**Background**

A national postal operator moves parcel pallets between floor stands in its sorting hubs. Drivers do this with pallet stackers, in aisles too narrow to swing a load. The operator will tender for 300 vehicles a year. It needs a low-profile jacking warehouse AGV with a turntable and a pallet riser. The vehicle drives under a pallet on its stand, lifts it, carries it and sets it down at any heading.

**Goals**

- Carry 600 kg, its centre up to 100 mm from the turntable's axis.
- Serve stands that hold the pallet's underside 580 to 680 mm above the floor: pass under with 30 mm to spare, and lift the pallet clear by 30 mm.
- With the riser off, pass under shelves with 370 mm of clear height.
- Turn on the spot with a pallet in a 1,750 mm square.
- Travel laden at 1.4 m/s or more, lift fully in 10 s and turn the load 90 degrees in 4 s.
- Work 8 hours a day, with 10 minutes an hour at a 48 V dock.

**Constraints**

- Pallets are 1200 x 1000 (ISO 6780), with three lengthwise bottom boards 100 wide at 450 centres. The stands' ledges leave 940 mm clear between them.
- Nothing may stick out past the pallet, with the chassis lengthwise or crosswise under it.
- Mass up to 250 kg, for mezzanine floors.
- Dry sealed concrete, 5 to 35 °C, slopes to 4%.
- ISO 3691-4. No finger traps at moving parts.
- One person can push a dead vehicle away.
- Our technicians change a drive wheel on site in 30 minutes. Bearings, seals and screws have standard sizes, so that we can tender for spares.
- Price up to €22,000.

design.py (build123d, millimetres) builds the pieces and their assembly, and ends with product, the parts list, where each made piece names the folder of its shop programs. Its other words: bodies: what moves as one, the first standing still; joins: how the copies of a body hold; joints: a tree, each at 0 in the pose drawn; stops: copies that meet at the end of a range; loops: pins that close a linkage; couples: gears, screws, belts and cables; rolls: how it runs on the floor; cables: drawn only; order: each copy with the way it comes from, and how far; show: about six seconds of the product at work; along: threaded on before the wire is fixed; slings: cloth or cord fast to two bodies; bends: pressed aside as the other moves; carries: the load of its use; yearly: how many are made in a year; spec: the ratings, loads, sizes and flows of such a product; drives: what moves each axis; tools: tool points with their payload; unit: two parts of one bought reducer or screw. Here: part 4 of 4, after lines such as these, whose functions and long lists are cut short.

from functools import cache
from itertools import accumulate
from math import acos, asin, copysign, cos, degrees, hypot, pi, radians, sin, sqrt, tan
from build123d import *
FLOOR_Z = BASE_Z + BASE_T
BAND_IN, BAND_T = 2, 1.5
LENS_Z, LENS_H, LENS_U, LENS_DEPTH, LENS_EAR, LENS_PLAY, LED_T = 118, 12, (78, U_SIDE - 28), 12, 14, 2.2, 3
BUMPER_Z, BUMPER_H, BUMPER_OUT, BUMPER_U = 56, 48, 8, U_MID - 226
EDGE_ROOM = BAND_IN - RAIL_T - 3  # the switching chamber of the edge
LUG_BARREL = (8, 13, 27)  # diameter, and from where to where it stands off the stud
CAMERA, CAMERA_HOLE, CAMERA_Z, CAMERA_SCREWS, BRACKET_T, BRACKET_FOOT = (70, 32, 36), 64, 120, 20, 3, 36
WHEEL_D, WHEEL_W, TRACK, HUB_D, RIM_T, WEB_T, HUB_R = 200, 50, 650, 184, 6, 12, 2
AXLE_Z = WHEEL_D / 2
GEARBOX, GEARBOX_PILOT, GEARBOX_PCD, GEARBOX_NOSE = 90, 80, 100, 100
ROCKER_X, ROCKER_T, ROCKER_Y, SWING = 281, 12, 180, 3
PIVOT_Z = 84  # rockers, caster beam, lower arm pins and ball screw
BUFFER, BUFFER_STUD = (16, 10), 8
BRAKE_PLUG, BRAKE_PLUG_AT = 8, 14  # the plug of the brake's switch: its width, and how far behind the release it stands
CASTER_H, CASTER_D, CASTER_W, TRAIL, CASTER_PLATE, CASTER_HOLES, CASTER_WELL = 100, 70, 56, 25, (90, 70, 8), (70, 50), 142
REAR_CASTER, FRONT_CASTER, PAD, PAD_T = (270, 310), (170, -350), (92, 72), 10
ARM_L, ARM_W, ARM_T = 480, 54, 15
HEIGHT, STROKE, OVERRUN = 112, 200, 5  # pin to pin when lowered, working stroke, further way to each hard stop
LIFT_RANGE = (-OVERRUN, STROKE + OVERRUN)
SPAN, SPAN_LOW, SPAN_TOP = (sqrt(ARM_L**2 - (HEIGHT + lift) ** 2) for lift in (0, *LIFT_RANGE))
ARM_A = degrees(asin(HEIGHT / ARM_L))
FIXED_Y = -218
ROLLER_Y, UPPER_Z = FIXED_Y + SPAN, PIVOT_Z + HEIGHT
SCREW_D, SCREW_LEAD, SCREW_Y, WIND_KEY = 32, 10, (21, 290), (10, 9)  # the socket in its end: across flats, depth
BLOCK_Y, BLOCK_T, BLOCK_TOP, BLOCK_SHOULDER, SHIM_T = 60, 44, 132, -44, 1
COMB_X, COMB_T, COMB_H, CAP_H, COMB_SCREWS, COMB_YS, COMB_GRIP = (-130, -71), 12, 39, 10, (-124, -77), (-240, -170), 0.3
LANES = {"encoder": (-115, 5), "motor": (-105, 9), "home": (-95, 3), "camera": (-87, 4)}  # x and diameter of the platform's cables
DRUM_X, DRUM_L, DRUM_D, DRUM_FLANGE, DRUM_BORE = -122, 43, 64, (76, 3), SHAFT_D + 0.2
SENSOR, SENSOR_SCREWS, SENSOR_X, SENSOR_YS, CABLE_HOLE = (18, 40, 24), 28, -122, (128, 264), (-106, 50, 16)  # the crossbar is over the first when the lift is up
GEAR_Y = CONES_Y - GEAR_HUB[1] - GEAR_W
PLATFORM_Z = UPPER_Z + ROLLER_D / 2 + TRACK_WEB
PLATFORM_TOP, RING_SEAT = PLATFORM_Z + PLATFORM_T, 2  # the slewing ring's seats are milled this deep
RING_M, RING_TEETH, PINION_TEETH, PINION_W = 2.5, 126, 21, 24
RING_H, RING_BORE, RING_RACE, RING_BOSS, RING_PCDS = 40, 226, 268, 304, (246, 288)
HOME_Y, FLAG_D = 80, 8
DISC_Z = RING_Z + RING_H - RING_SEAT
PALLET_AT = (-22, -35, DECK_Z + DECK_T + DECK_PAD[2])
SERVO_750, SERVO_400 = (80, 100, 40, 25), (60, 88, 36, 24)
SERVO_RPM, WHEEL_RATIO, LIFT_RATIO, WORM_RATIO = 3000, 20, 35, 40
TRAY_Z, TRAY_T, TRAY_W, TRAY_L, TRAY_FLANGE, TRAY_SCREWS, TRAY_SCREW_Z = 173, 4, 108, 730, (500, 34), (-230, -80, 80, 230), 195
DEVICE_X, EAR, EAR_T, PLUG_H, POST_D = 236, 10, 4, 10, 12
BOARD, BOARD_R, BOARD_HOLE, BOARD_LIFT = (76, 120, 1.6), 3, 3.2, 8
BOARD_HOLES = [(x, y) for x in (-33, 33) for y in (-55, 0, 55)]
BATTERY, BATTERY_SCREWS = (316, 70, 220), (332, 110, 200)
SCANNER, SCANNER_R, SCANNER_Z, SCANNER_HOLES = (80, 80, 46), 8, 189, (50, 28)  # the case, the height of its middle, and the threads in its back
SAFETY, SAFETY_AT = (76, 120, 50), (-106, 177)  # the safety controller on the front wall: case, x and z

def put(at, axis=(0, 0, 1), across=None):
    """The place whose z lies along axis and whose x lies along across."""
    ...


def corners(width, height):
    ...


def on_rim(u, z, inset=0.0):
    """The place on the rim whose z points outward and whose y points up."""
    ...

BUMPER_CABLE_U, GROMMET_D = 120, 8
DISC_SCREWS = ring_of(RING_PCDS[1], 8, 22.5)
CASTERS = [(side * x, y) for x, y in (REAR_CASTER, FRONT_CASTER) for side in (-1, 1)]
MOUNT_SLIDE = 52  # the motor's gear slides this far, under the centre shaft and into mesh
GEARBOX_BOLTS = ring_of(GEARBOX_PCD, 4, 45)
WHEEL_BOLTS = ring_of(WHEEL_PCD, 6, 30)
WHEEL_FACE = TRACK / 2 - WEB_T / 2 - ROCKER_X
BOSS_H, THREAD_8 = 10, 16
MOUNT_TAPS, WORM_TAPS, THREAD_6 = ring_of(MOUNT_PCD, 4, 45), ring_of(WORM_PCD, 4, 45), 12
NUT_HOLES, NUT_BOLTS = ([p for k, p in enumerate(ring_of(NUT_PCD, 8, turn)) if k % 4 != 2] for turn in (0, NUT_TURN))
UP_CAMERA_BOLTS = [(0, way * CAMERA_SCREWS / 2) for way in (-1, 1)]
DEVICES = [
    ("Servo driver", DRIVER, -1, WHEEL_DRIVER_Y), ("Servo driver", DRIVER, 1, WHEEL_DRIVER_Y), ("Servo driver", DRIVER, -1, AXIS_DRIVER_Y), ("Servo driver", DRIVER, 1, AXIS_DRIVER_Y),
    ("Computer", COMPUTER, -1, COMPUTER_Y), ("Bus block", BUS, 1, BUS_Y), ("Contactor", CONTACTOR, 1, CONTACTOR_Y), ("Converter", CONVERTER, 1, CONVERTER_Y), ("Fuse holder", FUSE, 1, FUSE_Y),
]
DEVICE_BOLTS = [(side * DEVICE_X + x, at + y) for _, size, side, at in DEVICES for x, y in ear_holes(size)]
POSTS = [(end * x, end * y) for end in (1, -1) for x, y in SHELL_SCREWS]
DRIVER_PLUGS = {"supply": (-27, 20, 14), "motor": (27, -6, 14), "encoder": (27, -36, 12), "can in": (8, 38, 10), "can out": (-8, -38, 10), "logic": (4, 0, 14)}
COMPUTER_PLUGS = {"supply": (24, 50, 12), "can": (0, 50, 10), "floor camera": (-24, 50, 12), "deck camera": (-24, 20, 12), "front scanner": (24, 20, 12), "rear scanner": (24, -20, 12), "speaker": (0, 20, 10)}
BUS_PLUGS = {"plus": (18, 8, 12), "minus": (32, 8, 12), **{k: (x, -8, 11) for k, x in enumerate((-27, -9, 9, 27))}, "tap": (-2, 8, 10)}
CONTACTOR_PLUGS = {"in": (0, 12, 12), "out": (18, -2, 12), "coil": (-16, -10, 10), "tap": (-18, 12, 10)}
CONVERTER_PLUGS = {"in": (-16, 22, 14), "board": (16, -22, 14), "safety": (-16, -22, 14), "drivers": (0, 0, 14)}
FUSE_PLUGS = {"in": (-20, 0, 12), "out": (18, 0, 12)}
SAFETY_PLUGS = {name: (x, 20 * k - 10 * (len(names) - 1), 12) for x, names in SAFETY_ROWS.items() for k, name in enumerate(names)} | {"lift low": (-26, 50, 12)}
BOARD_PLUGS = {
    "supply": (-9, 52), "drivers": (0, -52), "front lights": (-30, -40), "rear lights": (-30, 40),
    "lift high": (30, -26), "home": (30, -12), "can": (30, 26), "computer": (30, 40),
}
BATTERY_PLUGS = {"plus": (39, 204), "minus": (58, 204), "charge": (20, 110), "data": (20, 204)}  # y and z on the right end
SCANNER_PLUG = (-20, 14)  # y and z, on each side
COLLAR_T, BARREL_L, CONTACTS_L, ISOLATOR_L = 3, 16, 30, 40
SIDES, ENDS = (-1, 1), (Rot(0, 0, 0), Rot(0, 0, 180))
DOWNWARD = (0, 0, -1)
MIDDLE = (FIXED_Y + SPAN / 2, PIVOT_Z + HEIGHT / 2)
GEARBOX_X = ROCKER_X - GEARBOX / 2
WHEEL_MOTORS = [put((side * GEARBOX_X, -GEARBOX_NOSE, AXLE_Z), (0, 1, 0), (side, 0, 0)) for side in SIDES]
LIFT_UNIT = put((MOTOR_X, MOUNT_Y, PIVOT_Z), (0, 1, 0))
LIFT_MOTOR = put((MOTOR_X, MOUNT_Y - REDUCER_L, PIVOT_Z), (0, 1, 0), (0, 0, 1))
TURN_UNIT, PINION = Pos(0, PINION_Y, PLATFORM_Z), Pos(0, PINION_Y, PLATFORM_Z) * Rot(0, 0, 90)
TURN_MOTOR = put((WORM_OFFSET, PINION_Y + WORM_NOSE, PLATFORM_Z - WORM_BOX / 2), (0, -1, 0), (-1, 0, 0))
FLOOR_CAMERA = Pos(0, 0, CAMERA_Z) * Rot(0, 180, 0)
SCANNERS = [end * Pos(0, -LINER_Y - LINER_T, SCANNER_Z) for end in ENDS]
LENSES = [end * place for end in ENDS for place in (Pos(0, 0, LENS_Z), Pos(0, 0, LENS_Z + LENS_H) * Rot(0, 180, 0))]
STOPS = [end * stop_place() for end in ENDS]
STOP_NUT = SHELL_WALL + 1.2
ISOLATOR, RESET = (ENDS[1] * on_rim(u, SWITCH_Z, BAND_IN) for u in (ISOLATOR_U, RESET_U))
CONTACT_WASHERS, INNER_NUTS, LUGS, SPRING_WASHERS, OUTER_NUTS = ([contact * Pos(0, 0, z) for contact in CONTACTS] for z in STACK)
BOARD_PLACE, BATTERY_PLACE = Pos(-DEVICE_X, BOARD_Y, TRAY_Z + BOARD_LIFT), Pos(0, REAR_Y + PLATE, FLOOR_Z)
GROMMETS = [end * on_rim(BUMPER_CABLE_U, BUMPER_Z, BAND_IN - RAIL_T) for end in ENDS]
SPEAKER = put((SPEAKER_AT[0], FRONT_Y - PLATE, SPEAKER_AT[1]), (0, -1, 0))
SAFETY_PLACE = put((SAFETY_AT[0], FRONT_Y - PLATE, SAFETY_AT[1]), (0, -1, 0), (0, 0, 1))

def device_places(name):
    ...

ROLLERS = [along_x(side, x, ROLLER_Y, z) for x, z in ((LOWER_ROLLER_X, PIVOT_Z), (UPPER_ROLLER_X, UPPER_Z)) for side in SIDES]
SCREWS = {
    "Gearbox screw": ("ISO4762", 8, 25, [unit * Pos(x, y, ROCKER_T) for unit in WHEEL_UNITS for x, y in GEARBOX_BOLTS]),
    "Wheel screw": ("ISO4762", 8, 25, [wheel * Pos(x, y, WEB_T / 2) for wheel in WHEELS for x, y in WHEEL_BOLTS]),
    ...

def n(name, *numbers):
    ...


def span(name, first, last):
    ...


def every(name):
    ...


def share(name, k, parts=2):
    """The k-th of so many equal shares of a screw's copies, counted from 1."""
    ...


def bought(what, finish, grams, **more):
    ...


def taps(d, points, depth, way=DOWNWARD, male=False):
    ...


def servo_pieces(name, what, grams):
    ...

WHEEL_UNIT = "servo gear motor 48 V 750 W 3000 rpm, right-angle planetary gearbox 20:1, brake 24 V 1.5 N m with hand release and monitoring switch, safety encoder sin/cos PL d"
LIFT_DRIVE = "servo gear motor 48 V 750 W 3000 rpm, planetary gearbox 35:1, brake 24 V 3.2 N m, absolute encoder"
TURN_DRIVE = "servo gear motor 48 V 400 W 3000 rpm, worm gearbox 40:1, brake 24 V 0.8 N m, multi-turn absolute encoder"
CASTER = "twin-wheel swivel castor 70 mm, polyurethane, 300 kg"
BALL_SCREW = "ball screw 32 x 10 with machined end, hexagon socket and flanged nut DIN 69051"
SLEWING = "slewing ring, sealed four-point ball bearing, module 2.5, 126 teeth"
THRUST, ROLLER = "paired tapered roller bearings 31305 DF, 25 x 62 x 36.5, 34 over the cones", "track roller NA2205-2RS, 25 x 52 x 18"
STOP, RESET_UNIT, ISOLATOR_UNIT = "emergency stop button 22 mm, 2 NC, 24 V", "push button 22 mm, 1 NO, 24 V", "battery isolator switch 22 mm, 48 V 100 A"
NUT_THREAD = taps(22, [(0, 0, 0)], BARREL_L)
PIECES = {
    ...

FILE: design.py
    "Buffer": bought("rubber buffer 16 x 10 with M6 stud", "black rubber", 8, material="rubber NR", threads=taps(6, [(0, 0, 0)], BUFFER_STUD, male=True)),
    "Nose buffer": bought("rubber buffer 25 x 22 with M6 stud, 130 N/mm", "black rubber", 22, material="rubber NR", threads=taps(6, [(0, 0, 0)], BUFFER_STUD, male=True)),
    "Wheel gearbox": bought(WHEEL_UNIT, "aluminium", 2900, threads=taps(8, GEARBOX_BOLTS, THREAD_8)),
    "Wheel output": bought(WHEEL_UNIT, "steel", 1900, threads=taps(8, [(x, y, WHEEL_FACE) for x, y in WHEEL_BOLTS], THREAD_8)),
    **servo_pieces("Wheel", WHEEL_UNIT, (1700, 900, 650, 150)),
    "Lift gearbox": bought(LIFT_DRIVE, "aluminium", 2100, threads=taps(6, MOUNT_TAPS, THREAD_6)),
    "Lift output": bought(LIFT_DRIVE, "steel", 700),
    **servo_pieces("Lift", LIFT_DRIVE, (1700, 900, 650, 150)),
    "Worm gearbox": bought(TURN_DRIVE, "aluminium", 1500, threads=taps(6, WORM_TAPS, THREAD_6)),
    "Worm output": bought(TURN_DRIVE, "steel", 800),
    **servo_pieces("Turn", TURN_DRIVE, (850, 450, 350, 100)),
    "Caster plate": bought(CASTER, "zinc steel", 420),
    "Caster fork": bought(CASTER, "zinc steel", 480),
    "Caster wheels": bought(CASTER, "#b03020 plastic", 400),
    "Ball screw": bought(BALL_SCREW, "steel", 1350, threads=taps(20, [(0, 0, GEAR_Y + 1)], GEAR_Y + 1 - SCREW_Y[0], male=True)),
    "Ball nut": bought(BALL_SCREW, "steel", 750),
    "Thrust cups": bought(THRUST, "steel", 340),
    "Thrust cones": bought(THRUST, "steel", 210),
    "Roller": bought(ROLLER, "steel", 175),
    "Roller inner ring": bought(ROLLER, "steel", 30),
    "Slewing inner ring": bought(SLEWING, "steel", 4100),
    "Slewing gear": bought(SLEWING, "steel", 5000, threads=taps(8, [(x, y, RING_H) for x, y in DISC_SCREWS], THREAD_8)),
    "Battery": bought("lithium battery pack 48 V 30 Ah, 13 x 6 cells 21700 in a steel case, with protection board, thermistor and switched charge port", "#24507a paint", 11000),
    "Servo driver": bought("servo driver 48 V 25 A, 60 A peak, CAN, separate 24 V logic supply, quick stop input, two-channel safe torque off, brake switch with its own 24 V input", "black plastic", 320),
    "Computer": bought("navigation computer 24 V 15 W with gyroscope, Wi-Fi and CAN", "aluminium", 600),
    "Bus block": bought("two-pole distribution block 125 A with four branch fuses 30 A", "grey plastic", 130),
    "Contactor": bought("contactor 48 V 100 A, coil 24 V, with precharge and mirror contact", "black plastic", 250),
    "Converter": bought("DC converter 48 V to 24 V 150 W with input fuse", "aluminium", 260),
    "Fuse holder": bought("fuse holder with fuse 80 A 58 V", "black plastic", 70),
    "Safety controller": bought("safety controller 24 V 7 W, PL e, speed and direction monitor for two encoders, two-channel inputs, safe outputs of 2 A, CAN", "#e8c020 plastic", 450),
    "Board spacer": bought("hexagon spacer M3 x 8, male and female", "brass", 2, threads=taps(3, [(0, 0, 0)], TRAY_T, male=True) + taps(3, [(0, 0, BOARD_LIFT)], 6)),
    "Camera": bought("code reading camera 24 V 4 W with ring light", "black plastic", 160, threads=taps(4, UP_CAMERA_BOLTS, 8, (0, 0, 1)) + taps(4, [(CAMERA[0] / 2, y, CAMERA[2] / 2) for _, y in UP_CAMERA_BOLTS], 8, (-1, 0, 0))),
    "Proximity switch": bought("inductive proximity switch 24 V, 8 mm range", "#e0b020 plastic", 35),
    "Scanner": bought("safety laser scanner 80 x 80 x 86, 24 V 6 W, PL d, 3 m, two stop outputs, 32 fields selected by inputs", "black plastic", 600, threads=taps(4, [(x, 0, z) for x, z in corners(*SCANNER_HOLES)], 8, (0, -1, 0))),
    "Speaker": bought("boxed speaker 8 ohm 3 W", "black plastic", 90),
    "LED strip": bought("LED strip 24 V 3 W, blue", "#5040ff plastic", 15),
    "Safety edge": bought("safety switching edge 48 x 10, EPDM, with 8k2 end resistor", "black rubber", 600, material="rubber EPDM"),
    "Stop button": bought(STOP, "#d02018 plastic", 25, threads=taps(22, [(0, 0, 0)], BARREL_L, male=True)),
    "Stop collar": bought("yellow stop collar 44 mm", "#f0c818 plastic", 4),
    "Stop contacts": bought(STOP, "black plastic", 30, threads=NUT_THREAD),
    "Reset button": bought(RESET_UNIT, "#2050c0 plastic", 12, threads=taps(22, [(0, 0, 0)], BARREL_L, male=True)),
    "Reset contacts": bought(RESET_UNIT, "black plastic", 25, threads=NUT_THREAD),
    "Isolator knob": bought(ISOLATOR_UNIT, "black plastic", 20, threads=taps(22, [(0, 0, 0)], BARREL_L, male=True)),
    "Isolator": bought(ISOLATOR_UNIT, "grey plastic", 90, threads=NUT_THREAD),
    "Pallet": bought("wooden pallet 1200 x 1000", "pine", 17000, material="pine", prop=True),
    "Carton": bought("filled carton", "#a88660 paint", 10000, material="card", prop=True),
}

HANDS = {1: "left", 2: "right"}
CASTER_NAMES = {1: "left rear", 2: "right rear", 3: "left front", 4: "right front"}
ROLLER_NAMES = {1: "left lower roller", 2: "right lower roller", 3: "left upper roller", 4: "right upper roller"}
BED_DOWELS, SEAT_DOWELS, ARM_DOWELS = span("Small dowel", 1, 6), span("Small dowel", 7, 10), span("Tube dowel", 1, 4)
MOUNT_DOWELS = n("Pull dowel", 1, 2)
NUT_SCREWS = span("Nut screw", 1, len(NUT_BOLTS))
BODIES = {
    "frame": ["Base plate-1"],
    **{f"{hand} rocker": [
        *(f"{name}-{k}" for name in ("Rocker plate", "Caster pad", "Caster plate", "Rocker shaft", "Wheel gearbox", "Wheel stator", "Wheel brake", "Wheel encoder")),
        f"Spacer ring-{k + 2}", f"Shim ring-{k + 2}", f"Circlip-{k + 5}", *share("Gearbox screw", k), *share("Caster screw", k, 4),
    ] for k, hand in HANDS.items()},
    **{f"{hand} wheel": [f"Wheel output-{k}", f"Wheel hub-{k}", f"Tyre-{k}", *share("Wheel screw", k)] for k, hand in HANDS.items()},
    **{f"{hand} rotor": [f"Wheel rotor-{k}"] for k, hand in HANDS.items()},
    "caster beam": ["Caster beam-1", "Beam hub-1", *n("Bush", 9, 10), *n("Caster pad", 3, 4), *n("Caster plate", 3, 4), *share("Caster screw", 2)],
    **{f"{name} swivel": [f"Caster fork-{k}"] for k, name in CASTER_NAMES.items()},
    **{f"{name} caster": [f"Caster wheels-{k}"] for k, name in CASTER_NAMES.items()},
    "outer arms": [*n("Outer arm", 1, 2), *span("Bush", 5, 8), "Roller shaft-1", *n("Roller inner ring", 3, 4), *span("Guide washer", 5, 8), *n("Small circlip", 3, 4)],
    "inner arms": [
        *n("Inner arm", 1, 2), *span("Bush", 1, 4), "Centre shaft-1", *n("Shim ring", 1, 2), *n("Circlip", 8, 9), "Cable drum-1", "Drum screw-1",
        "Torque tube-1", *n("Tube cheek", 1, 2), *ARM_DOWELS, *every("Tube screw"),
    ],
    "crossbar": ["Crossbar-1", "Ball nut-1", *NUT_SCREWS, *n("Trunnion pin", 1, 2), *every("Set screw"), *n("Roller inner ring", 1, 2), *span("Guide washer", 1, 4)],
    **{name: [f"Roller-{k}"] for k, name in ROLLER_NAMES.items()},
    "ball screw": ["Ball screw-1", "Key-1", "Locknut-1", "Lift gear-1", "Thrust cones-1", "Spacer ring-5"],
    "lift output": ["Lift output-1", "Lift gear-2", "Small circlip-1"],
    "lift rotor": ["Lift rotor-1"],
    "platform": [
        "Platform-1", *span("Platform lug", 1, 4), *n("Upper track", 1, 2), *n("Pivot pin", 3, 4), *n("Circlip", 3, 4), "Worm gearbox-1", "Turn stator-1", "Turn brake-1", "Turn encoder-1",
        *every("Worm box screw"), "Slewing inner ring-1", *every("Ring screw"), "Camera-2", *every("Deck camera screw"), "Proximity switch-3", *n("Switch screw", 5, 6),
        "Bellows-1", "Guard floor-1", *every("Guard screw"), "Cable comb-2", "Comb cap-2", *share("Comb screw", 2),
    ],
    "pinion": ["Worm output-1", "Turn pinion-1", "Small circlip-2"],
    "turn rotor": ["Turn rotor-1"],
    # Pallet and cartons only lie on the deck; they are listed with the body that carries them
    "turntable": [
        "Slewing gear-1", "Turntable disc-1", "Gear guard-1", "Home flag-1", *every("Disc screw"), "Riser foot-1", *n("Cross rib", 1, 2), *n("Long rib", 1, 2), "Deck-1",
        *every("Riser screw"), *span("Deck pad", 1, 6), "Pallet-1", *span("Carton", 1, 18),
    ],
}


def joined(how, host, guests):
    return [[guest, host, how] for guest in guests]


def paired(how, firsts, seconds):
    return [[a, b, how] for a, b in zip(firsts, seconds)]


FRAME_PARTS = [*n("Side wall", 1, 2), "Front wall-1", "Rear wall-1", *(f"{name}-{k}" for name in ("Seat pad", "Seat gusset", "Arm lug", "Pivot lug", "Lug rib") for k in HANDS), *span("Short post", 1, 8), *span("Tall post", 1, 4)]
RIBS = n("Cross rib", 1, 2) + n("Long rib", 1, 2)
BANDS = ["Front band-1", "Rear band-1"]
CLIPPED = [*span("Pivot pin", 1, 4), "Beam pin-1", *n("Rocker shaft", 1, 2), *n("Centre shaft", 1, 1)]
# Steel and aluminium weldments are MIG welded; the liners are TIG stitched. The band posts are welded on their three inner sides, so that the bands lie flat on them.
JOINS = [
    *joined("weld", "Base plate-1", FRAME_PARTS),
    *(join for k in HANDS for join in joined("weld", f"Side wall-{k}", ["Front wall-1", "Rear wall-1", f"Seat pad-{k}", f"Seat gusset-{k}"])), *paired("weld", n("Seat gusset", 1, 2), n("Seat pad", 1, 2)),
    *joined("weld", "Front wall-1", n("Lug rib", 1, 2) + n("Arm lug", 1, 2)), *joined("weld", "Pivot lug-2", n("Lug rib", 1, 2)),
    *paired("weld", span("Caster pad", 1, 4), [*n("Rocker plate", 1, 2), *n("Caster beam", 1, 1)]), ["Beam hub-1", "Caster beam-1", "weld"],
    *joined("weld", "Platform-1", span("Platform lug", 1, 4) + n("Upper track", 1, 2)),
    *joined("weld", "Torque tube-1", n("Tube cheek", 1, 2)),
    *joined("weld", "Riser foot-1", RIBS), *joined("weld", "Deck-1", RIBS), ["Gear guard-1", "Turntable disc-1", "weld"],
    *paired("weld", n("Scanner liner", 1, 2), BANDS),
    *paired("overmould", n("Tyre", 1, 2), n("Wheel hub", 1, 2)),
    *paired("press", span("Bush", 1, 14), [*n("Inner arm", 1, 1, 2, 2), *n("Outer arm", 1, 1, 2, 2), *n("Beam hub", 1, 1), *n("Bearing seat", 1, 1, 2, 2)]),
    *paired("press", span("Pivot pin", 1, 4), n("Side wall", 1, 2) + n("Platform lug", 2, 4)), ["Beam pin-1", "Pivot lug-1", "press"],
    *paired("press", n("Grommet", 1, 2), n("Bumper rail", 1, 2)),  # rubber, pushed in by hand
    *paired("press", n("Rocker shaft", 1, 2), n("Rocker plate", 1, 2)),
    *joined("press", "Base plate-1", BED_DOWELS + MOUNT_DOWELS), *paired("press", SEAT_DOWELS + ARM_DOWELS, n("Seat pad", 1, 1, 2, 2) + n("Inner arm", 1, 1, 2, 2)),
    *paired("press", n("Shaft seal", 1, 2), ["Bearing cover-1", "Thrust block-1"]),
    *joined("press", "Centre shaft-1", n("Inner arm", 1, 2)), *joined("press", "Roller shaft-1", n("Outer arm", 1, 2)),
    *joined("press", "Thrust block-1", n("Dowel", 1, 2)), *joined("press", "Ball screw-1", ["Thrust cones-1"]),
    *paired("snap", span("Circlip", 1, 9), CLIPPED), *paired("snap", span("Small circlip", 1, 4), ["Lift output-1", "Worm output-1", *n("Roller shaft", 1, 1)]),
    *paired("glue", span("Light lens", 1, 4), [BANDS[0]] * 2 + [BANDS[1]] * 2), *paired("glue", span("LED strip", 1, 4), span("Light lens", 1, 4)),
    *paired("glue", n("Safety edge", 1, 2), n("Bumper rail", 1, 2)), *joined("glue", "Deck-1", span("Deck pad", 1, 6)),
    *paired("glue", span("Shell flap", 1, 4), n("Shell", 1, 1, 2, 2)), *joined("glue", "Bellows-1", ["Bellows frame-1", "Platform-1"]),
    *(["Pallet-1", pad, "rests"] for pad in span("Deck pad", 1, 6)),
    *joined("rests", "Pallet-1", span("Carton", 1, 9)), *paired("rests", span("Carton", 10, 18), span("Carton", 1, 9)),
]

X, Y, Z = [1, 0, 0], [0, 1, 0], [0, 0, 1]


def hinge(name, on, at, axis, **more):
    return {"name": name, "type": "hinge", "on": on, "moves": name, "at": list(at), "axis": axis, **more}


ARM_SWING = [degrees(asin((HEIGHT + lift) / ARM_L)) - ARM_A for lift in LIFT_RANGE]
JOINTS = [
    *(joint for side, hand in zip(SIDES, HANDS.values()) for joint in (
        hinge(f"{hand} rocker", "frame", (side * GEARBOX_X, ROCKER_Y, PIVOT_Z), X, range=[-SWING, SWING]),
        hinge(f"{hand} wheel", f"{hand} rocker", (side * TRACK / 2, 0, AXLE_Z), X),
        hinge(f"{hand} rotor", f"{hand} rocker", (side * GEARBOX_X, -GEARBOX_NOSE, AXLE_Z), Y),
    )),
    hinge("caster beam", "frame", (0, FRONT_CASTER[1], PIVOT_Z), Y, range=[-SWING, SWING]),
    *(joint for (x, y), name, on in zip(CASTERS, CASTER_NAMES.values(), ("left rocker", "right rocker", "caster beam", "caster beam")) for joint in (
        hinge(f"{name} swivel", on, (x, y, CASTER_H), Z),
        hinge(f"{name} caster", f"{name} swivel", (x, y + TRAIL, CASTER_D / 2), X),
    )),
    # Platform and crossbar have no slideways: arms, pins and rollers guide them along these two lines
    {"name": "lift", "type": "slide", "on": "frame", "moves": "platform", "at": [0, 0, PLATFORM_Z], "axis": Z, "range": list(LIFT_RANGE)},
    hinge("outer arms", "frame", (0, FIXED_Y, PIVOT_Z), X, range=ARM_SWING),
    hinge("inner arms", "outer arms", (0, *MIDDLE), X, range=[-2 * a for a in ARM_SWING[::-1]]),
    {"name": "crossbar", "type": "slide", "on": "frame", "moves": "crossbar", "at": [0, ROLLER_Y, PIVOT_Z], "axis": Y, "range": [SPAN_TOP - SPAN, SPAN_LOW - SPAN]},
    *(hinge(name, "crossbar" if k < 3 else "outer arms", place.position, X) for (k, name), place in zip(ROLLER_NAMES.items(), ROLLERS)),
    hinge("ball screw", "frame", (0, BLOCK_Y, PIVOT_Z), Y),
    hinge("lift output", "frame", LIFT_UNIT.position, Y),
    hinge("lift rotor", "frame", LIFT_MOTOR.position, Y),
    hinge("turntable", "platform", (0, 0, DISC_Z), Z),
    hinge("pinion", "platform", TURN_UNIT.position, Z),
    hinge("turn rotor", "platform", TURN_MOTOR.position, Y),
]


def step(pieces, way=None, travel=None, **more):
    return {"put": [pieces] if isinstance(pieces, str) else pieces, **({"from": list(way), "travel": travel} if way else {}), **more}


def drive_in(name, pieces=None):
    """Steps that drive screws in along their own axes, one step for each direction."""
    _, _, length, places = SCREWS[name]
    ways = {}
    for copy in pieces or every(name):
        ways.setdefault(tuple(round(v, 5) for v in places[int(copy.rpartition("-")[2]) - 1].z_axis.direction), []).append(copy)
    return [step(group, way, length + 2) for way, group in ways.items()]


def group(name, *steps):
    return {"group": name, "steps": list(steps)}


def servo(name, k=1):
    return [f"{name} {part}-{k}" for part in ("stator", "rotor", "brake", "encoder")]


def caster(k):
    """Its screws come in from each side of the fork, then go up."""
    pairs = [share("Caster screw", j, 8) for j in (2 * k - 1, 2 * k)]
    return [step([f"Caster plate-{k}", f"Caster fork-{k}", f"Caster wheels-{k}"], DOWNWARD, 30), *(step(pair, path=[[0, 0, -20], [side * 40, 0, 0]]) for pair, side in zip(pairs, SIDES))]


def rocker_steps(k, side):
    out, inward = (side, 0, 0), (-side, 0, 0)
    return [
        group(f"seat {k}", step(f"Bearing seat-{k}"), step(f"Bush-{2 * k + 9}", inward, 20), step(f"Bush-{2 * k + 10}", out, 20)),
        group(f"rocker {k}",
              step(f"Rocker plate-{k}"), step(f"Caster pad-{k}", DOWNWARD, 20), step(f"Rocker shaft-{k}", out, 110), step(f"Spacer ring-{k + 2}", inward, 100),
              step(f"@seat {k}", inward, 100), step(f"Shim ring-{k + 2}", inward, 10), step(f"Circlip-{k + 5}", inward, 10),
              step([f"Wheel gearbox-{k}", f"Wheel output-{k}", *servo("Wheel", k)], inward, 60), *drive_in("Gearbox screw", share("Gearbox screw", k)), *caster(k)),
        step(f"@rocker {k}", Z, 240), *drive_in("Seat screw", share("Seat screw", k)),
    ]


def wheel_steps(k, side):
    """The wheel goes on from the side, as it does when a tyre is changed."""
    return [
        step(f"Wheel guard-{k}", Z, 170), *drive_in("Wheel guard screw", share("Wheel guard screw", k)),
        group(f"wheel {k}", step(f"Wheel hub-{k}"), step(f"Tyre-{k}", in_place="poured")), step(f"@wheel {k}", (side, 0, 0), 80), *drive_in("Wheel screw", share("Wheel screw", k)),
        step(f"Well bridge-{k}", (side, 0, 0), 20), *drive_in("Bridge screw", share("Bridge screw", k)),
    ]


def arm_steps(k, side):
    inward = (-side, 0, 0)
    return [
        group(f"inner arm {k}", step(f"Inner arm-{k}"), step(n("Bush", 2 * k - 1, 2 * k), inward, 20)),
        group(f"outer arm {k}", step(f"Outer arm-{k}"), step(n("Bush", 2 * k + 3, 2 * k + 4), inward, 20)),
    ]


def roller_steps(k, out, travel):
    return [step(f"Guide washer-{2 * k - 1}", out, travel), step([f"Roller-{k}", f"Roller inner ring-{k}"], out, travel), step(f"Guide washer-{2 * k}", out, travel)]


def scissor_steps(k, side):
    out = (side, 0, 0)
    return [
        group(f"trunnion {k}", step(f"Trunnion pin-{k}"), step(f"Guide washer-{2 * k}", (-side, 0, 0), 80), step([f"Roller-{k}", f"Roller inner ring-{k}"], (-side, 0, 0), 80), step(f"Guide washer-{2 * k - 1}", (-side, 0, 0), 80)),
        step(f"@trunnion {k}", out, 80), *drive_in("Set screw", [f"Set screw-{k}"]), step(f"Lower track-{k}", out, 30),
    ]


def comb_steps(k, way, travel):
    return [step(f"Cable comb-{k}", way, travel), step(f"Comb cap-{k}", way, travel), *drive_in("Comb screw", share("Comb screw", k))]


def end_steps(k, way):
    """A band with its scanner, bumper and lights."""
    out, inward, band_name = (0, way, 0), (0, -way, 0), BANDS[k - 1]
    lenses = [(j, -LENSES[j - 1].x_axis.direction.X * 0.7) for j in (2 * k - 1, 2 * k)]
    rear = [
        step("Charge block-1", inward, 20), *drive_in("Charge screw"), step(n("Charge contact", 1, 2), out, 45),
        *(step(pair, inward, 25) for pair in (n("Contact washer", 1, 2), n("Contact nut", 1, 2), n("Cable lug", 1, 2), n("Spring washer", 1, 2), n("Contact nut", 3, 4))),
        step("Isolator knob-1", X, 20), step("Isolator-1", (-1, 0, 0), 20), step("Reset button-1", X, 20), step("Reset contacts-1", (-1, 0, 0), 20),
    ]
    return [
        group(f"band {k}",
              step(band_name), step(f"Scanner liner-{k}", Z, 40), step(f"Scanner-{k}", Z, 90), *drive_in("Scanner screw", share("Scanner screw", k)),
              step(f"Bumper rail-{k}", out, 260), *drive_in("Rail screw", share("Rail screw", k)), step(f"Grommet-{k}", GROMMETS[k - 1].z_axis.direction, 10), step(f"Safety edge-{k}", out, 260),
              *(s for j, x in lenses for s in (step(f"Light lens-{j}", (x, -0.7 * way, 0), 20), step(f"LED strip-{j}", (x, -0.7 * way, 0), 20))), *(rear if k == 2 else [])),
        step(f"@band {k}", out, 480), *drive_in("Band screw", [*span("Band screw", 4 * k - 3, 4 * k), *n("Band screw", 2 * k + 7, 2 * k + 8)]),
    ]


def shell_steps(k, way):
    out = STOPS[k - 1].z_axis.direction
    return [
        group(f"shell {k}", step(f"Shell-{k}"), step(n("Shell flap", 2 * k - 1, 2 * k), DOWNWARD, 10), step(f"Stop collar-{k}", out, 10), step(f"Stop button-{k}", out, 25), step(f"Stop contacts-{k}", -out, 20)),
        step(f"@shell {k}", (0, way, 0), 480), *drive_in("Shell screw", share("Shell screw", k)),
    ]


BACK, FORE = (0, 1, 0), (0, -1, 0)
BOTH = list(zip(HANDS, SIDES))
ORDER = [
    step("Base plate-1"), step(n("Pivot lug", 1, 2) + n("Arm lug", 1, 2), Z, 80), step(["Front wall-1", "Rear wall-1"], Z, 200), step(n("Lug rib", 1, 2), Z, 200), step(n("Side wall", 1, 2), Z, 200),
    step(n("Seat pad", 1, 2), Z, 200), step(n("Seat gusset", 1, 2), Z, 200), step(span("Short post", 1, 8) + span("Tall post", 1, 4), Z, 140),
    step(BED_DOWELS + SEAT_DOWELS, Z, 20), step(span("Stop cup", 1, 4) + n("Nose cup", 1, 2), Z, 20), step(span("Buffer", 1, 4) + n("Nose buffer", 1, 2), Z, 30),
    group("floor camera", step("Camera bracket-1"), step("Camera-1", X, 20), *drive_in("Bracket screw", n("Bracket screw", 1, 2))),
    step("@floor camera", Z, 200), *drive_in("Bracket screw", n("Bracket screw", 3, 4)),
    step(n("Proximity switch", 1, 2), Z, 200), *drive_in("Switch screw", span("Switch screw", 1, 4)), *comb_steps(1, Z, 200),
    group("thrust block", step("Thrust block-1"), step(["Thrust cups-1", "Thrust cones-1"], FORE, 40), step("Shaft seal-2", BACK, 10), step("Grease nipple-1", Z, 10)),
    group("cover", step("Bearing cover-1"), step("Shaft seal-1", FORE, 10)),
    group("screw drive",
          step("Crossbar-1"), step(["Ball screw-1", "Ball nut-1"], BACK, 260), step(NUT_SCREWS, BACK, 30), step("Spacer ring-5", FORE, 90), step("@thrust block", FORE, 95),
          step("Key-1", path=[[5, 0, 0], [0, -44, 0]]), step("@cover", FORE, 45), *drive_in("Cover screw"),
          step("Lift gear-1", FORE, 45), step("Locknut-1", FORE, 22), step("Gear hood-1", Z, 100), *drive_in("Hood screw")),
    group("torque tube", step("Torque tube-1"), *(step(f"Tube cheek-{k}", (side, 0, 0), 10) for k, side in BOTH)),
    *(s for k, side in BOTH for s in arm_steps(k, side)),
    group("platform",
          step("Platform-1"), step(span("Platform lug", 1, 4) + n("Upper track", 1, 2), DOWNWARD, 20), step("Camera-2", Z, 20), *drive_in("Deck camera screw"),
          step("Proximity switch-3", Z, 20), *drive_in("Switch screw", n("Switch screw", 5, 6)),
          step(["Worm gearbox-1", "Worm output-1", *servo("Turn")], DOWNWARD, 60), *drive_in("Worm box screw"), step("Turn pinion-1", Z, 35), step("Small circlip-2", Z, 10),
          step(["Slewing inner ring-1", "Slewing gear-1"], Z, 60), *drive_in("Ring screw"), *comb_steps(2, DOWNWARD, 60)),
    group("roller shaft", step("Roller shaft-1"), *(s for k, side in BOTH for s in roller_steps(k + 2, (side, 0, 0), 50))),

    group("lift",
          step("Centre shaft-1"), step("Cable drum-1", (-1, 0, 0), 105), *drive_in("Drum screw"), step("@inner arm 1", (-1, 0, 0), 50), step("@inner arm 2", X, 50),
          step("@torque tube", Z, 90), *(step(ARM_DOWELS[2 * k - 2:2 * k], (side, 0, 0), 25) for k, side in BOTH), *drive_in("Tube screw"),
          step("@screw drive", DOWNWARD, 110), *(step(f"Shim ring-{k}", (side, 0, 0), 30) for k, side in BOTH),
          step("@outer arm 1", (-1, 0, 0), 30), step("@roller shaft", X, 30), step("@outer arm 2", X, 30),
          *(step([f"Circlip-{k + 7}", f"Small circlip-{k + 2}"], (side, 0, 0), 10) for k, side in BOTH), *(s for k, side in BOTH for s in scissor_steps(k, side)),
          step("@platform", path=[[0, -43, 0], [0, 0, 130]]),
          *(s for k, side in BOTH for s in (step(f"Pivot pin-{k + 2}", (side, 0, 0), 55), step(f"Circlip-{k + 2}", (-side, 0, 0), 10)))),
    # Block and shims are those that were reamed with this frame; screwed down as they were then, they take the two side dowels.
    step("@lift", Z, 210), step(n("Block shim", 1, 2), Z, 190), *drive_in("Block screw"), *drive_in("Block end screw"),
    *(step(f"Dowel-{k}", (side, 0, 0), 30) for k, side in BOTH), *drive_in("Track screw"),
    *(s for k, side in BOTH for s in (step(f"Spacer ring-{k}", Z, 160), step(f"Pivot pin-{k}", (side, 0, 0), 55), step(f"Circlip-{k}", (-side, 0, 0), 10))),
    group("lift motor",
          step(["Lift gearbox-1", "Lift output-1", *servo("Lift")]), step("Motor mount-1", BACK, 45), *drive_in("Reducer screw"), step("Lift gear-2", BACK, 30), step("Small circlip-1", BACK, 10)),
    # With its two dowels drawn from below, the drive comes out the same way, the platform down.
    step("@lift motor", path=[[0, -MOUNT_SLIDE, 0], [0, 0, 20], [0, -490, 0]]), step(MOUNT_DOWELS, DOWNWARD, 22), step("Dowel keeper-1", DOWNWARD, 10), *drive_in("Mount screw"),
    *(s for k, side in BOTH for s in rocker_steps(k, side)),
    group("beam", step("Caster beam-1"), step(n("Caster pad", 3, 4), DOWNWARD, 20), step("Beam hub-1", FORE, 45), step("Bush-9", FORE, 20), step("Bush-10", BACK, 20), *caster(3), *caster(4)),
    step("@beam", path=[[0, 0, 80], [0, -25, 0], [0, 0, 160]]), step("Beam pin-1", FORE, 105), step("Circlip-5", BACK, 10),
    step(["Speaker-1", "Safety controller-1"], FORE, 20), *drive_in("Speaker screw"), *drive_in("Device screw", every("Device screw")[len(DEVICE_BOLTS):]),
    step("Battery-1", Z, 240), *drive_in("Battery screw"),
    *(s for (k, side), name in zip(BOTH, ("Left tray-1", "Right tray-1")) for s in (
        group(f"tray {k}", step(name), step([f"Shell post-{j + 1}" for j, p in enumerate(POSTS) if p[0] * side > 0], Z, 20), *drive_in("Post screw", [f"Post screw-{j + 1}" for j, p in enumerate(POSTS) if p[0] * side > 0])),
        step(f"@tray {k}", Z, 110), *drive_in("Tray screw", share("Tray screw", k)))),
    step([*span("Servo driver", 1, 4), "Computer-1", "Bus block-1", "Contactor-1", "Converter-1", "Fuse holder-1", *span("Board spacer", 1, len(BOARD_HOLES))], Z, 110),
    *drive_in("Device screw", every("Device screw")[:len(DEVICE_BOLTS)]), step("Control board-1", Z, 110), *drive_in("Board screw"),
    *(s for k, side in BOTH for s in wheel_steps(k, side)),
    step("Bellows frame-1", Z, 120), *drive_in("Frame screw"), step("Bellows-1", Z, 120), step("Guard floor-1", Z, 60), *drive_in("Guard screw"),
    *(s for k, way in BOTH for s in end_steps(k, way)),
    *(step(f"Side hatch-{k}", (side, 0, 0), 20) for k, side in BOTH), *drive_in("Hatch screw"),
    *(s for k, way in BOTH for s in shell_steps(k, way)),
    group("disc", step("Turntable disc-1"), step("Gear guard-1", DOWNWARD, 20), *drive_in("Home flag")), step("@disc", Z, 60), *drive_in("Disc screw"),
    group("riser", step("Riser foot-1"), step(n("Cross rib", 1, 2), Z, 20), step(n("Long rib", 1, 2), Z, 180), step("Deck-1", Z, 20)),
    step("@riser", Z, 30), *drive_in("Riser screw"), step(span("Deck pad", 1, 6), Z, 10),
    step("Pallet-1", Z, 20), step(span("Carton", 1, 9), Z, 20), step(span("Carton", 10, 18), Z, 20),
]

# ================================================================ Cables
MAIN, MOTOR_LEAD, TURN_LEAD, FEED, CHAIN, CHARGING, DATA, SIGNAL, SENSE = 8, 11, LANES["motor"][1], 10, 6, 6, 5, 4, 3  # diameters
BEND = 3.6  # bend radius in diameters
RED, DARK, ORANGE, GREEN, PALE, YELLOW = "#c02020 plastic", "black rubber", "#e07818 plastic", "#2c8a48 plastic", "grey plastic", "#d8c020 plastic"


def terminal(place, at=(0, 0, 0), way=(0, 0, 1)):
    """The point where a cable leaves a piece, and the way it leaves."""
    mouth = place * put(at, way)
    return mouth.position, mouth.z_axis.direction


def socket(name, plugs, k=0):
    height = next(size[2] for kind, size, *_ in DEVICES if kind == name) + PLUG_H
    return {key: terminal(device_places(name)[k], (x, y, height)) for key, (x, y, _) in plugs.items()}


def motor_plugs(place, servo):
    return [terminal(place, (servo[0] / 2 + PLUG_H, 0, z), X) for z in (20 - servo[1], -sum(servo[1:3]) - 11)]


def twin(end, apart):
    """Two leads side by side on one plug."""
    return [(end[0] + Vector(apart) * side / 2, end[1]) for side in SIDES]


def cable(d, finish, start, stop, way):
    """way: the corners, one move each, on the frame or by body. z240 goes to that height; a bare z goes to the height of the far end."""
    points, bodies = [start[0]], []
    for body, moves in (way if isinstance(way, dict) else {"frame": way}).items():
        for move in moves.split():
            point = dict(zip("xyz", points[-1]))
            point.update({word[0]: float(word[1:] or dict(zip("xyz", stop[0]))[word[0]]) for word in move.split(",")})
            points.append(Vector(*point.values()))
            bodies.append(body)
    ways = [(b - a).normalized() for a, b in zip(points, points[1:])]
    through = [(bodies[0], points[0], ways[0])]
    for body, corner, before, after in zip(bodies, points[1:], ways, ways[1:]):
        reach = (DRUM_D / 2 - 2 if body == "inner arms" else BEND * d) * tan(radians(before.get_angle(after)) / 2)
        through += [(body, corner - before * reach, before), (body, corner + after * reach, after)]
    through.append((bodies[-1], points[-1], ways[-1]))
    return {"d": d, "finish": finish, "through": [[body, list(point), list(heading)] for body, point, heading in through]}


LEFT_DRIVER, RIGHT_DRIVER, TURN_DRIVER, LIFT_DRIVER = (socket("Servo driver", DRIVER_PLUGS, k) for k in range(4))
AT_COMPUTER, AT_BUS, AT_CONTACTOR = socket("Computer", COMPUTER_PLUGS), socket("Bus block", BUS_PLUGS), socket("Contactor", CONTACTOR_PLUGS)
AT_CONVERTER, AT_FUSE = socket("Converter", CONVERTER_PLUGS), socket("Fuse holder", FUSE_PLUGS)
AT_SAFETY = {key: terminal(SAFETY_PLACE, (x, y, SAFETY[2] + PLUG_H)) for key, (x, y, _) in SAFETY_PLUGS.items()}
AT_BOARD = {key: terminal(BOARD_PLACE, (x, y, BOARD[2])) for key, (x, y) in BOARD_PLUGS.items()}
AT_BATTERY = {key: terminal(BATTERY_PLACE, (BATTERY[0] / 2 + PLUG_H, y, z), X) for key, (y, z) in BATTERY_PLUGS.items()}
AT_ISOLATOR = twin(terminal(ISOLATOR, (0, 0, -BAND_T - ISOLATOR_L), DOWNWARD), (0, 16, 0))
AT_CHARGE, AT_CONVERTER_IN = twin(AT_BATTERY["charge"], (0, 0, 8)), twin(AT_CONVERTER["in"], (7, 0, 0))
AT_CONTACTS = [terminal(place, (0, LUG_BARREL[2], LUG_BARREL[0] / 2 - 0.5), Y) for place in LUGS]
AT_STOPS = [terminal(place, (0, 0, -STOP_NUT - CONTACTS_L), DOWNWARD) for place in STOPS]
AT_RESET = terminal(RESET, (0, 0, -BAND_T - CONTACTS_L), DOWNWARD)
AT_EDGES = [terminal(end * on_rim(BUMPER_CABLE_U, BUMPER_Z, EDGE_ROOM), way=DOWNWARD) for end in ENDS]
AT_SCANNERS = [[terminal(place, (side * (SCANNER[0] / 2 + PLUG_H), *SCANNER_PLUG), (side, 0, 0)) for side in SIDES] for place in SCANNERS]
AT_CAMERAS = [terminal(place, (-20, -CAMERA[1] / 2 - PLUG_H, CAMERA[2] / 2), FORE) for place in (FLOOR_CAMERA, Pos(0, 0, PLATFORM_TOP))]
AT_SWITCHES = [terminal(Pos(SENSOR_X, y, FLOOR_Z), (SENSOR[0] / 2, 0, z), X) for y, z in zip(SENSOR_YS, (12, 16))]
AT_HOME, AT_SPEAKER = terminal(Pos(0, HOME_Y, PLATFORM_TOP), (-SENSOR[1] / 2, 0, 10), (-1, 0, 0)), terminal(SPEAKER, (0, -30, 14), FORE)
LEFT_MOTOR, RIGHT_MOTOR, AT_LIFT = (motor_plugs(place, SERVO_750) for place in (*WHEEL_MOTORS, LIFT_MOTOR))
AT_TURN = motor_plugs(TURN_MOTOR, SERVO_400)
AT_SAFE_ENCODERS = [terminal(place, (0, 0, -sum(SERVO_750[1:]) - PLUG_H), DOWNWARD) for place in WHEEL_MOTORS]
AT_BRAKES = [terminal(place, (SERVO_750[0] / 2 + PLUG_H, 0, -SERVO_750[1] - SERVO_750[2] / 2 - BRAKE_PLUG_AT), X) for place in WHEEL_MOTORS]
LIFT_LOGIC, RIGHT_LOGIC, LEFT_LOGIC = (twin(driver["logic"], (8, 0, 0)) for driver in (LIFT_DRIVER, RIGHT_DRIVER, LEFT_DRIVER))


def at_light(k, u):
    return terminal(ENDS[k] * on_rim(u, LENS_Z + LENS_H / 2, LENS_DEPTH + LED_T), way=DOWNWARD)


def scissor_loop(lane, start, rest):
    """Forward through the platform's comb, back and round the drum, through the base's comb and out at the front wall. {x} and {z} in start are those of its lane."""
    (y, z), wrap = MIDDLE, DRUM_D / 2 + 5
    return {
        "platform": f"{start.format(x=LANES[lane][0], z=PLATFORM_Z - COMB_H)} y-244 z{PLATFORM_Z - 108}",
        "inner arms": f"y{y + wrap},z{z + wrap + 2} z{z - wrap + 2}",
        "frame": f"y{COMB_YS[0] + 20},z{FLOOR_Z + COMB_H} {rest}",
    }


# Supply rails:
#   48 V, battery of 30 Ah, 80 A fuse, isolator, contactor, bus block: 16 mm2, 55 A rated and 110 A for seconds; charged at 20 A from the rear contacts,
#   which the battery keeps dead until it finds a charger on them.
#   24 V, converter of 6.3 A, fed ahead of the contactor, 5.5 A at most: 1.8 A to the control board (3 A fuse), and from it to computer, lights and switches;
#   2.7 A to the safety controller, and from it to contactor coil, scanners, torque-off inputs and brakes (1.7 A);
#   1 A from driver to driver for their logic and encoders, so that no stop loses a position.
#   3.3 V, regulator of 0.5 A on the control board: its controller and CAN transceiver.
# Each of the four motors (left, right, lift: 19 A, 48 A peak; turn: 10 A) has its own driver of 25 A, 60 A peak, fed by 2 x 4 mm2 through a 30 A fuse in the bus block.
# An orange cable of 4 x 2.5 mm2 (turn: 4 x 1 mm2) with a pair for the brake runs from the driver to the motor, a green one brings its encoder back.
# CAN runs from the computer through control board, turn and left drivers, safety controller, right and lift drivers; the battery's protection board ends it.
# Stop circuit, ISO 3691-4, PL d. Wired to the safety controller are both contacts of each stop button, both stop outputs of each scanner, the two switching edges,
# the reset button, the safety encoder of each wheel, the switch of each wheel's brake and the lift's low switch. Computer and control board have no part in it.
#   Fields: from the wheels' speed and direction it selects each scanner's field by the same twelve-core cable. Beyond the pallet's edge the leading field reaches
#   2.2 m at 1.57 m/s and 0.8 m at 0.8 m/s; at 0.3 m/s it reaches 0.3 m and passes between a stand's legs; at 0.1 m/s it ends 0.1 m from the band,
#   and the charger's low tongue meets the contacts under the scan plane. A speed above the field's is a stop.
#   Stops are of category 1: the yellow chain to each side takes the drivers' quick stop line low, the motors brake at 0.8 m/s2, and at standstill it drops
#   both torque-off channels and the brake supply. If the wheels don't follow the ramp, it drops them at once.
#   After a scanner's stop the contactor stays in, and the vehicle goes on when the field is free. A button or an edge also drops the contactor,
#   whose mirror contact is read back, and needs the reset button.
#   A wheel's brake that reads open while it has no supply has been left released by hand: torque stays off until it is shut.
#   Only a loss of power stops by the brakes alone; the turntable's then gives 370 N m at the table, within its drive's peak.
# The lift's high switch and the turntable's home switch have inputs on the control board; the safety controller passes the low switch on by CAN.
# The lift's switches slow it before each end; its absolute encoder stops it. Unless the low switch is closed and that encoder reads down, the safety controller allows 0.3 m/s.
# On the control board, plugs that fit each other have the same pin-out: JST VH for 24 V, PH for CAN, XH of two ways for the lights and of three for the switches.
# The scanners' data, the two cameras and the speaker plug into the computer. There is no fan.
CABLES = [
    cable(MAIN, RED, AT_BATTERY["plus"], AT_FUSE["in"], "x y z"),
    cable(MAIN, RED, AT_FUSE["out"], AT_ISOLATOR[1], "z258 x300,y z x"),
    cable(MAIN, RED, AT_ISOLATOR[0], AT_CONTACTOR["in"], "x300 z261 x,y z"),
    cable(MAIN, RED, AT_CONTACTOR["out"], AT_BUS["plus"], "z261 y z"),
    cable(MAIN, DARK, AT_BATTERY["minus"], AT_BUS["minus"], "x y z"),
    cable(FEED, DARK, AT_BUS[0], LIFT_DRIVER["supply"], "z255 y z"),
    cable(FEED, DARK, AT_BUS[1], RIGHT_DRIVER["supply"], "z255 x,y z"),
    cable(FEED, DARK, AT_BUS[2], LEFT_DRIVER["supply"], "z255 x233,y-50 y-315 x y z"),
    cable(FEED, DARK, AT_BUS[3], TURN_DRIVER["supply"], "z255 x245,y-50 y-327 x-224 y-170 x,y z"),
    cable(MOTOR_LEAD, ORANGE, LEFT_MOTOR[0], LEFT_DRIVER["motor"], {"left rocker": "x-326", "frame": "y-262,z140 z258 x,y z"}),
    cable(MOTOR_LEAD, ORANGE, RIGHT_MOTOR[0], RIGHT_DRIVER["motor"], {"right rocker": "x326", "frame": "y-262,z140 z258 x,y z"}),
    cable(MOTOR_LEAD, ORANGE, AT_LIFT[0], LIFT_DRIVER["motor"], "z174 y-320 x300,z194 x332,y-156,z171 z258 x,y z"),
    cable(TURN_LEAD, ORANGE, AT_TURN[0], TURN_DRIVER["motor"], scissor_loop("motor", "x{x}", "y-288 x-174 z180 x-330 z261 y x z")),
    cable(DATA, GREEN, LEFT_MOTOR[1], LEFT_DRIVER["encoder"], {"left rocker": "x-305 z140", "frame": "y-150 z236 y-108 x y z"}),
    cable(DATA, GREEN, RIGHT_MOTOR[1], RIGHT_DRIVER["encoder"], {"right rocker": "x305 z140", "frame": "y-150 z236 y x z"}),
    cable(DATA, GREEN, AT_LIFT[1], LIFT_DRIVER["encoder"], "z162 y-312 z237 x y-216 x222 y-162 x y z"),
    cable(DATA, GREEN, AT_TURN[1], TURN_DRIVER["encoder"], scissor_loop("encoder", "x{x}", "y-276 x-180 z180 x z261 y z")),
    cable(SIGNAL, PALE, AT_CAMERAS[1], AT_COMPUTER["deck camera"], scissor_loop("camera", "y-46 x{x} z260 y-96 y-140,z{z}", "y-306 x-174 z264 x y z")),
    cable(SENSE, PALE, AT_HOME, AT_BOARD["home"], scissor_loop("home", "x-50 x{x},y30 z260 y-96 y-140,z{z}", "y-300 x-198 z210 y36 x-228 y x z")),
    cable(SIGNAL, PALE, AT_CAMERAS[0], AT_COMPUTER["floor camera"], "y-120 x-60 y-300 x-192 z216 y150 x-246 y z246 x z"),
    cable(SENSE, PALE, AT_SWITCHES[0], AT_BOARD["lift high"], "x-102 y-40 x-62,y-120 y-180 y-230,z66 y-282 x-198 y-306 z216 y12 x-228 y x z"),
    cable(SENSE, YELLOW, AT_SWITCHES[1], AT_SAFETY["lift low"], "x-102 y-30 x-54,y-120 y-176 y-226,z72 y-300 z108 x-186 z y-342 x y"),
    cable(CHARGING, RED, AT_CONTACTS[0], AT_CHARGE[0], "z48 y376 x192 y z x"),
    cable(CHARGING, DARK, AT_CONTACTS[1], AT_CHARGE[1], "z48 x40 y384 x200 y z x"),
    cable(SIGNAL, RED, AT_CONTACTOR["tap"], AT_CONVERTER_IN[0], "z244 y156 x258 y x z"),
    cable(SIGNAL, DARK, AT_BUS["tap"], AT_CONVERTER_IN[1], "z228 y84 x264 y x z"),
    cable(DATA, DARK, AT_CONVERTER["board"], AT_BOARD["supply"], "z261 y306 x y z"),
    cable(DATA, DARK, AT_CONVERTER["safety"], AT_SAFETY["supply"], "z264 y-348 x z y"),
    cable(SIGNAL, DARK, AT_CONVERTER["drivers"], LIFT_LOGIC[1], "z237 x201 y-33 x y z"),
    cable(SIGNAL, DARK, LIFT_LOGIC[0], RIGHT_LOGIC[1], "z243 x201 y x z"),
    cable(SIGNAL, DARK, RIGHT_LOGIC[0], LEFT_LOGIC[1], "z232 y-324 x y z"),
    cable(SIGNAL, DARK, LEFT_LOGIC[0], TURN_DRIVER["logic"], "z237 y-168 x-210 y-120 x y z"),
    cable(SIGNAL, DARK, AT_BOARD["computer"], AT_COMPUTER["supply"], "z252 y x z"),
    cable(SIGNAL, PALE, AT_BOARD["can"], AT_COMPUTER["can"], "z238 x y z"),
    cable(SIGNAL, PALE, AT_BOARD["drivers"], TURN_DRIVER["can in"], "z232 x-276 y x z"),
    cable(CHAIN, YELLOW, TURN_DRIVER["can out"], LEFT_DRIVER["can in"], "z246 y-192 x-288 y x z"),
    cable(CHAIN, YELLOW, LEFT_DRIVER["can out"], AT_SAFETY["left drivers"], "z239 y-354 z x y"),
    cable(CHAIN, YELLOW, AT_SAFETY["right drivers"], RIGHT_DRIVER["can out"], "y-354 z246 y-306 x y z"),
    cable(CHAIN, YELLOW, RIGHT_DRIVER["can in"], LIFT_DRIVER["can out"], "z239 x294 y x z"),
    cable(SIGNAL, PALE, LIFT_DRIVER["can in"], AT_BATTERY["data"], "z y12 z210 x192 y z x"),
    cable(SIGNAL, YELLOW, AT_SAFETY["contactor"], AT_CONTACTOR["coil"], "y-354 z264 x264 y x z"),
    cable(SIGNAL, YELLOW, AT_STOPS[0], AT_SAFETY["front stop"], "x-318 y-354 z237 x z y"),
    cable(SIGNAL, YELLOW, AT_STOPS[1], AT_SAFETY["rear stop"], "x318 z261 y-78 x270 y-360 x z y"),
    cable(CHAIN, YELLOW, AT_SCANNERS[0][0], AT_SAFETY["front scanner"], "x y"),
    cable(CHAIN, YELLOW, AT_SCANNERS[1][0], AT_SAFETY["rear scanner"], "x196 y-360 z248 x z y"),
    cable(SENSE, YELLOW, AT_EDGES[0], AT_SAFETY["front edge"], "x115,y-440 x96,y-410 y-366 x z y"),
    cable(SENSE, YELLOW, AT_EDGES[1], AT_SAFETY["rear edge"], "x-115,y440 y376 x-164 y316 z248 x-200 y-340 x z y"),
    cable(DATA, GREEN, AT_SAFE_ENCODERS[0], AT_SAFETY["left encoder"], {"left rocker": "y-295 x-313 z140", "frame": "y-158 z195 y-360 x z y"}),
    cable(DATA, GREEN, AT_SAFE_ENCODERS[1], AT_SAFETY["right encoder"], {"right rocker": "y-295 x313 z140", "frame": "y-158 z195 y-366 z x y"}),
    cable(SENSE, YELLOW, AT_BRAKES[0], AT_SAFETY["left brake"], {"left rocker": "x-298 z140", "frame": "y-142 z192 y-348 x z y"}),
    cable(SENSE, YELLOW, AT_BRAKES[1], AT_SAFETY["right brake"], {"right rocker": "x298 z140", "frame": "y-142 z177 y-366 x z y"}),
    cable(SIGNAL, YELLOW, AT_RESET, AT_SAFETY["reset"], "x300 z219 y-354 z x y"),
    cable(SIGNAL, PALE, AT_SCANNERS[0][1], AT_COMPUTER["front scanner"], "x68 z264 y-368 x-228 y-44 x y z"),
    cable(SIGNAL, PALE, AT_SCANNERS[1][1], AT_COMPUTER["rear scanner"], "x y328 z240 y z"),
    cable(SENSE, DARK, AT_SPEAKER, AT_COMPUTER["speaker"], "z144 y-336 z258 x y z"),
    cable(SENSE, DARK, at_light(0, 10 - LENS_U[1]), AT_BOARD["front lights"], "x-342 y-120 z219 y x z"),
    cable(SENSE, DARK, at_light(1, LENS_U[1] - 10), AT_BOARD["rear lights"], "x-300 y144 z194 x y z"),
    cable(SENSE, DARK, at_light(0, LENS_U[0] + 10), at_light(0, -LENS_U[0] - 10), "y-386 x y"),
    cable(SENSE, DARK, at_light(1, LENS_U[0] + 10), at_light(1, -LENS_U[0] - 10), "y386 x y"),
]

TURN_RATIO = RING_TEETH / PINION_TEETH
product = {
    "name": "Low-profile jacking warehouse AGV",
    "yearly": 300,
    "pieces": PIECES,
    "bodies": BODIES,
    "joins": JOINS,
    "joints": JOINTS,
    "loops": [
        {"between": ["inner arms", "crossbar"], "at": [0, ROLLER_Y, PIVOT_Z], "axis": X},
        {"between": ["inner arms", "platform"], "at": [0, FIXED_Y, UPPER_Z], "axis": X},
    ],
    "stops": [
        *({"joint": f"{hand} rocker", "at": at, "between": [f"Rocker plate-{k}", f"{name}-{k}"]} for k, hand in HANDS.items() for at, name in ((-SWING, "Stop cup"), (SWING, "Nose cup"))),
        *({"joint": "caster beam", "at": at, "between": ["Caster beam-1", f"Stop cup-{3 + (at > 0)}"]} for at in (-SWING, SWING)),
        *({"joint": "lift", "at": at, "between": ["Roller-1", "Lower track-1"]} for at in LIFT_RANGE),
    ],
    "bends": [list(pair) for pair in zip(n("Nose buffer", 1, 2) + span("Buffer", 1, 4), n("Rocker plate", 1, 2, 1, 2) + n("Caster beam", 1, 1))],
    "slings": [["Bellows-1", "frame", "platform"]],
    "couples": [
        *({"follows": f"{hand} rotor", "drive": f"{hand} wheel", "ratio": side * WHEEL_RATIO, "between": [f"Wheel rotor-{k}", f"Wheel output-{k}"], "unit": True} for (k, hand), side in zip(HANDS.items(), SIDES)),
        {"follows": "ball screw", "drive": "crossbar", "ratio": -360 / SCREW_LEAD, "between": ["Ball screw-1", "Ball nut-1"], "unit": True},
        {"follows": "lift output", "drive": "ball screw", "ratio": -1, "between": ["Lift gear-2", "Lift gear-1"]},
        {"follows": "lift rotor", "drive": "lift output", "ratio": LIFT_RATIO, "between": ["Lift rotor-1", "Lift output-1"], "unit": True},
        {"follows": "pinion", "drive": "turntable", "ratio": -TURN_RATIO, "between": ["Turn pinion-1", "Slewing gear-1"]},
        {"follows": "turn rotor", "drive": "pinion", "ratio": WORM_RATIO, "between": ["Turn rotor-1", "Worm output-1"], "unit": True},
    ],
    "rolls": {"along": list(FORE), "wheels": [*([f"{hand} wheel", f"Tyre-{k}"] for k, hand in HANDS.items()), *([f"{name} caster", f"Caster wheels-{k}"] for k, name in CASTER_NAMES.items())]},
    # Wheels: 2.4 N m x 20 x 0.92. Lift: 2.4 N m x 35 x 0.9 on a lead of 10 at 0.85 is 40 kN, or 9.6 kN on the platform where the arms lie flattest.
    # The lift's driver holds its motor to that torque, and to a third of it when it pushes down. Turntable: 1.27 N m x 40 x 0.68 x 6.
    # At full motor speed the platform rises at 60 mm/s at the bottom and 17 at the top; the mean is given
    "drives": [
        *({"joint": f"{hand} wheel", "by": [f"Wheel stator-{k}", f"Wheel rotor-{k}"], "rated": 44, "peak": 110, "speed": SERVO_RPM * 6 / WHEEL_RATIO, "brake": True} for k, hand in HANDS.items()),
        {"joint": "lift", "by": ["Lift stator-1", "Lift rotor-1"], "rated": 9600, "peak": 9600, "speed": 28, "brake": True},
        {"joint": "turntable", "by": ["Turn stator-1", "Turn rotor-1"], "rated": 200, "peak": 400, "speed": 45, "brake": True},
    ],
    "tools": [{"on": "Deck-1", "at": [0, 0, PALLET_AT[2]], "payload_kg": 600}],
    "carries": [{"on": span("Deck pad", 1, 6), "newtons": 5900}],
    "cables": CABLES,
    "order": ORDER,
    "show": [
        {"light": True, "seconds": 0.3},
        {"move": {"lift": STROKE}, "seconds": 2},
        {"move": {"turntable": 90}, "seconds": 2},
        {"move": {"roll": 640, "lift": 0}, "seconds": 2},
    ],
    "spec": {"grams": 200000, "volts": 48, "run_hours": 8},
}
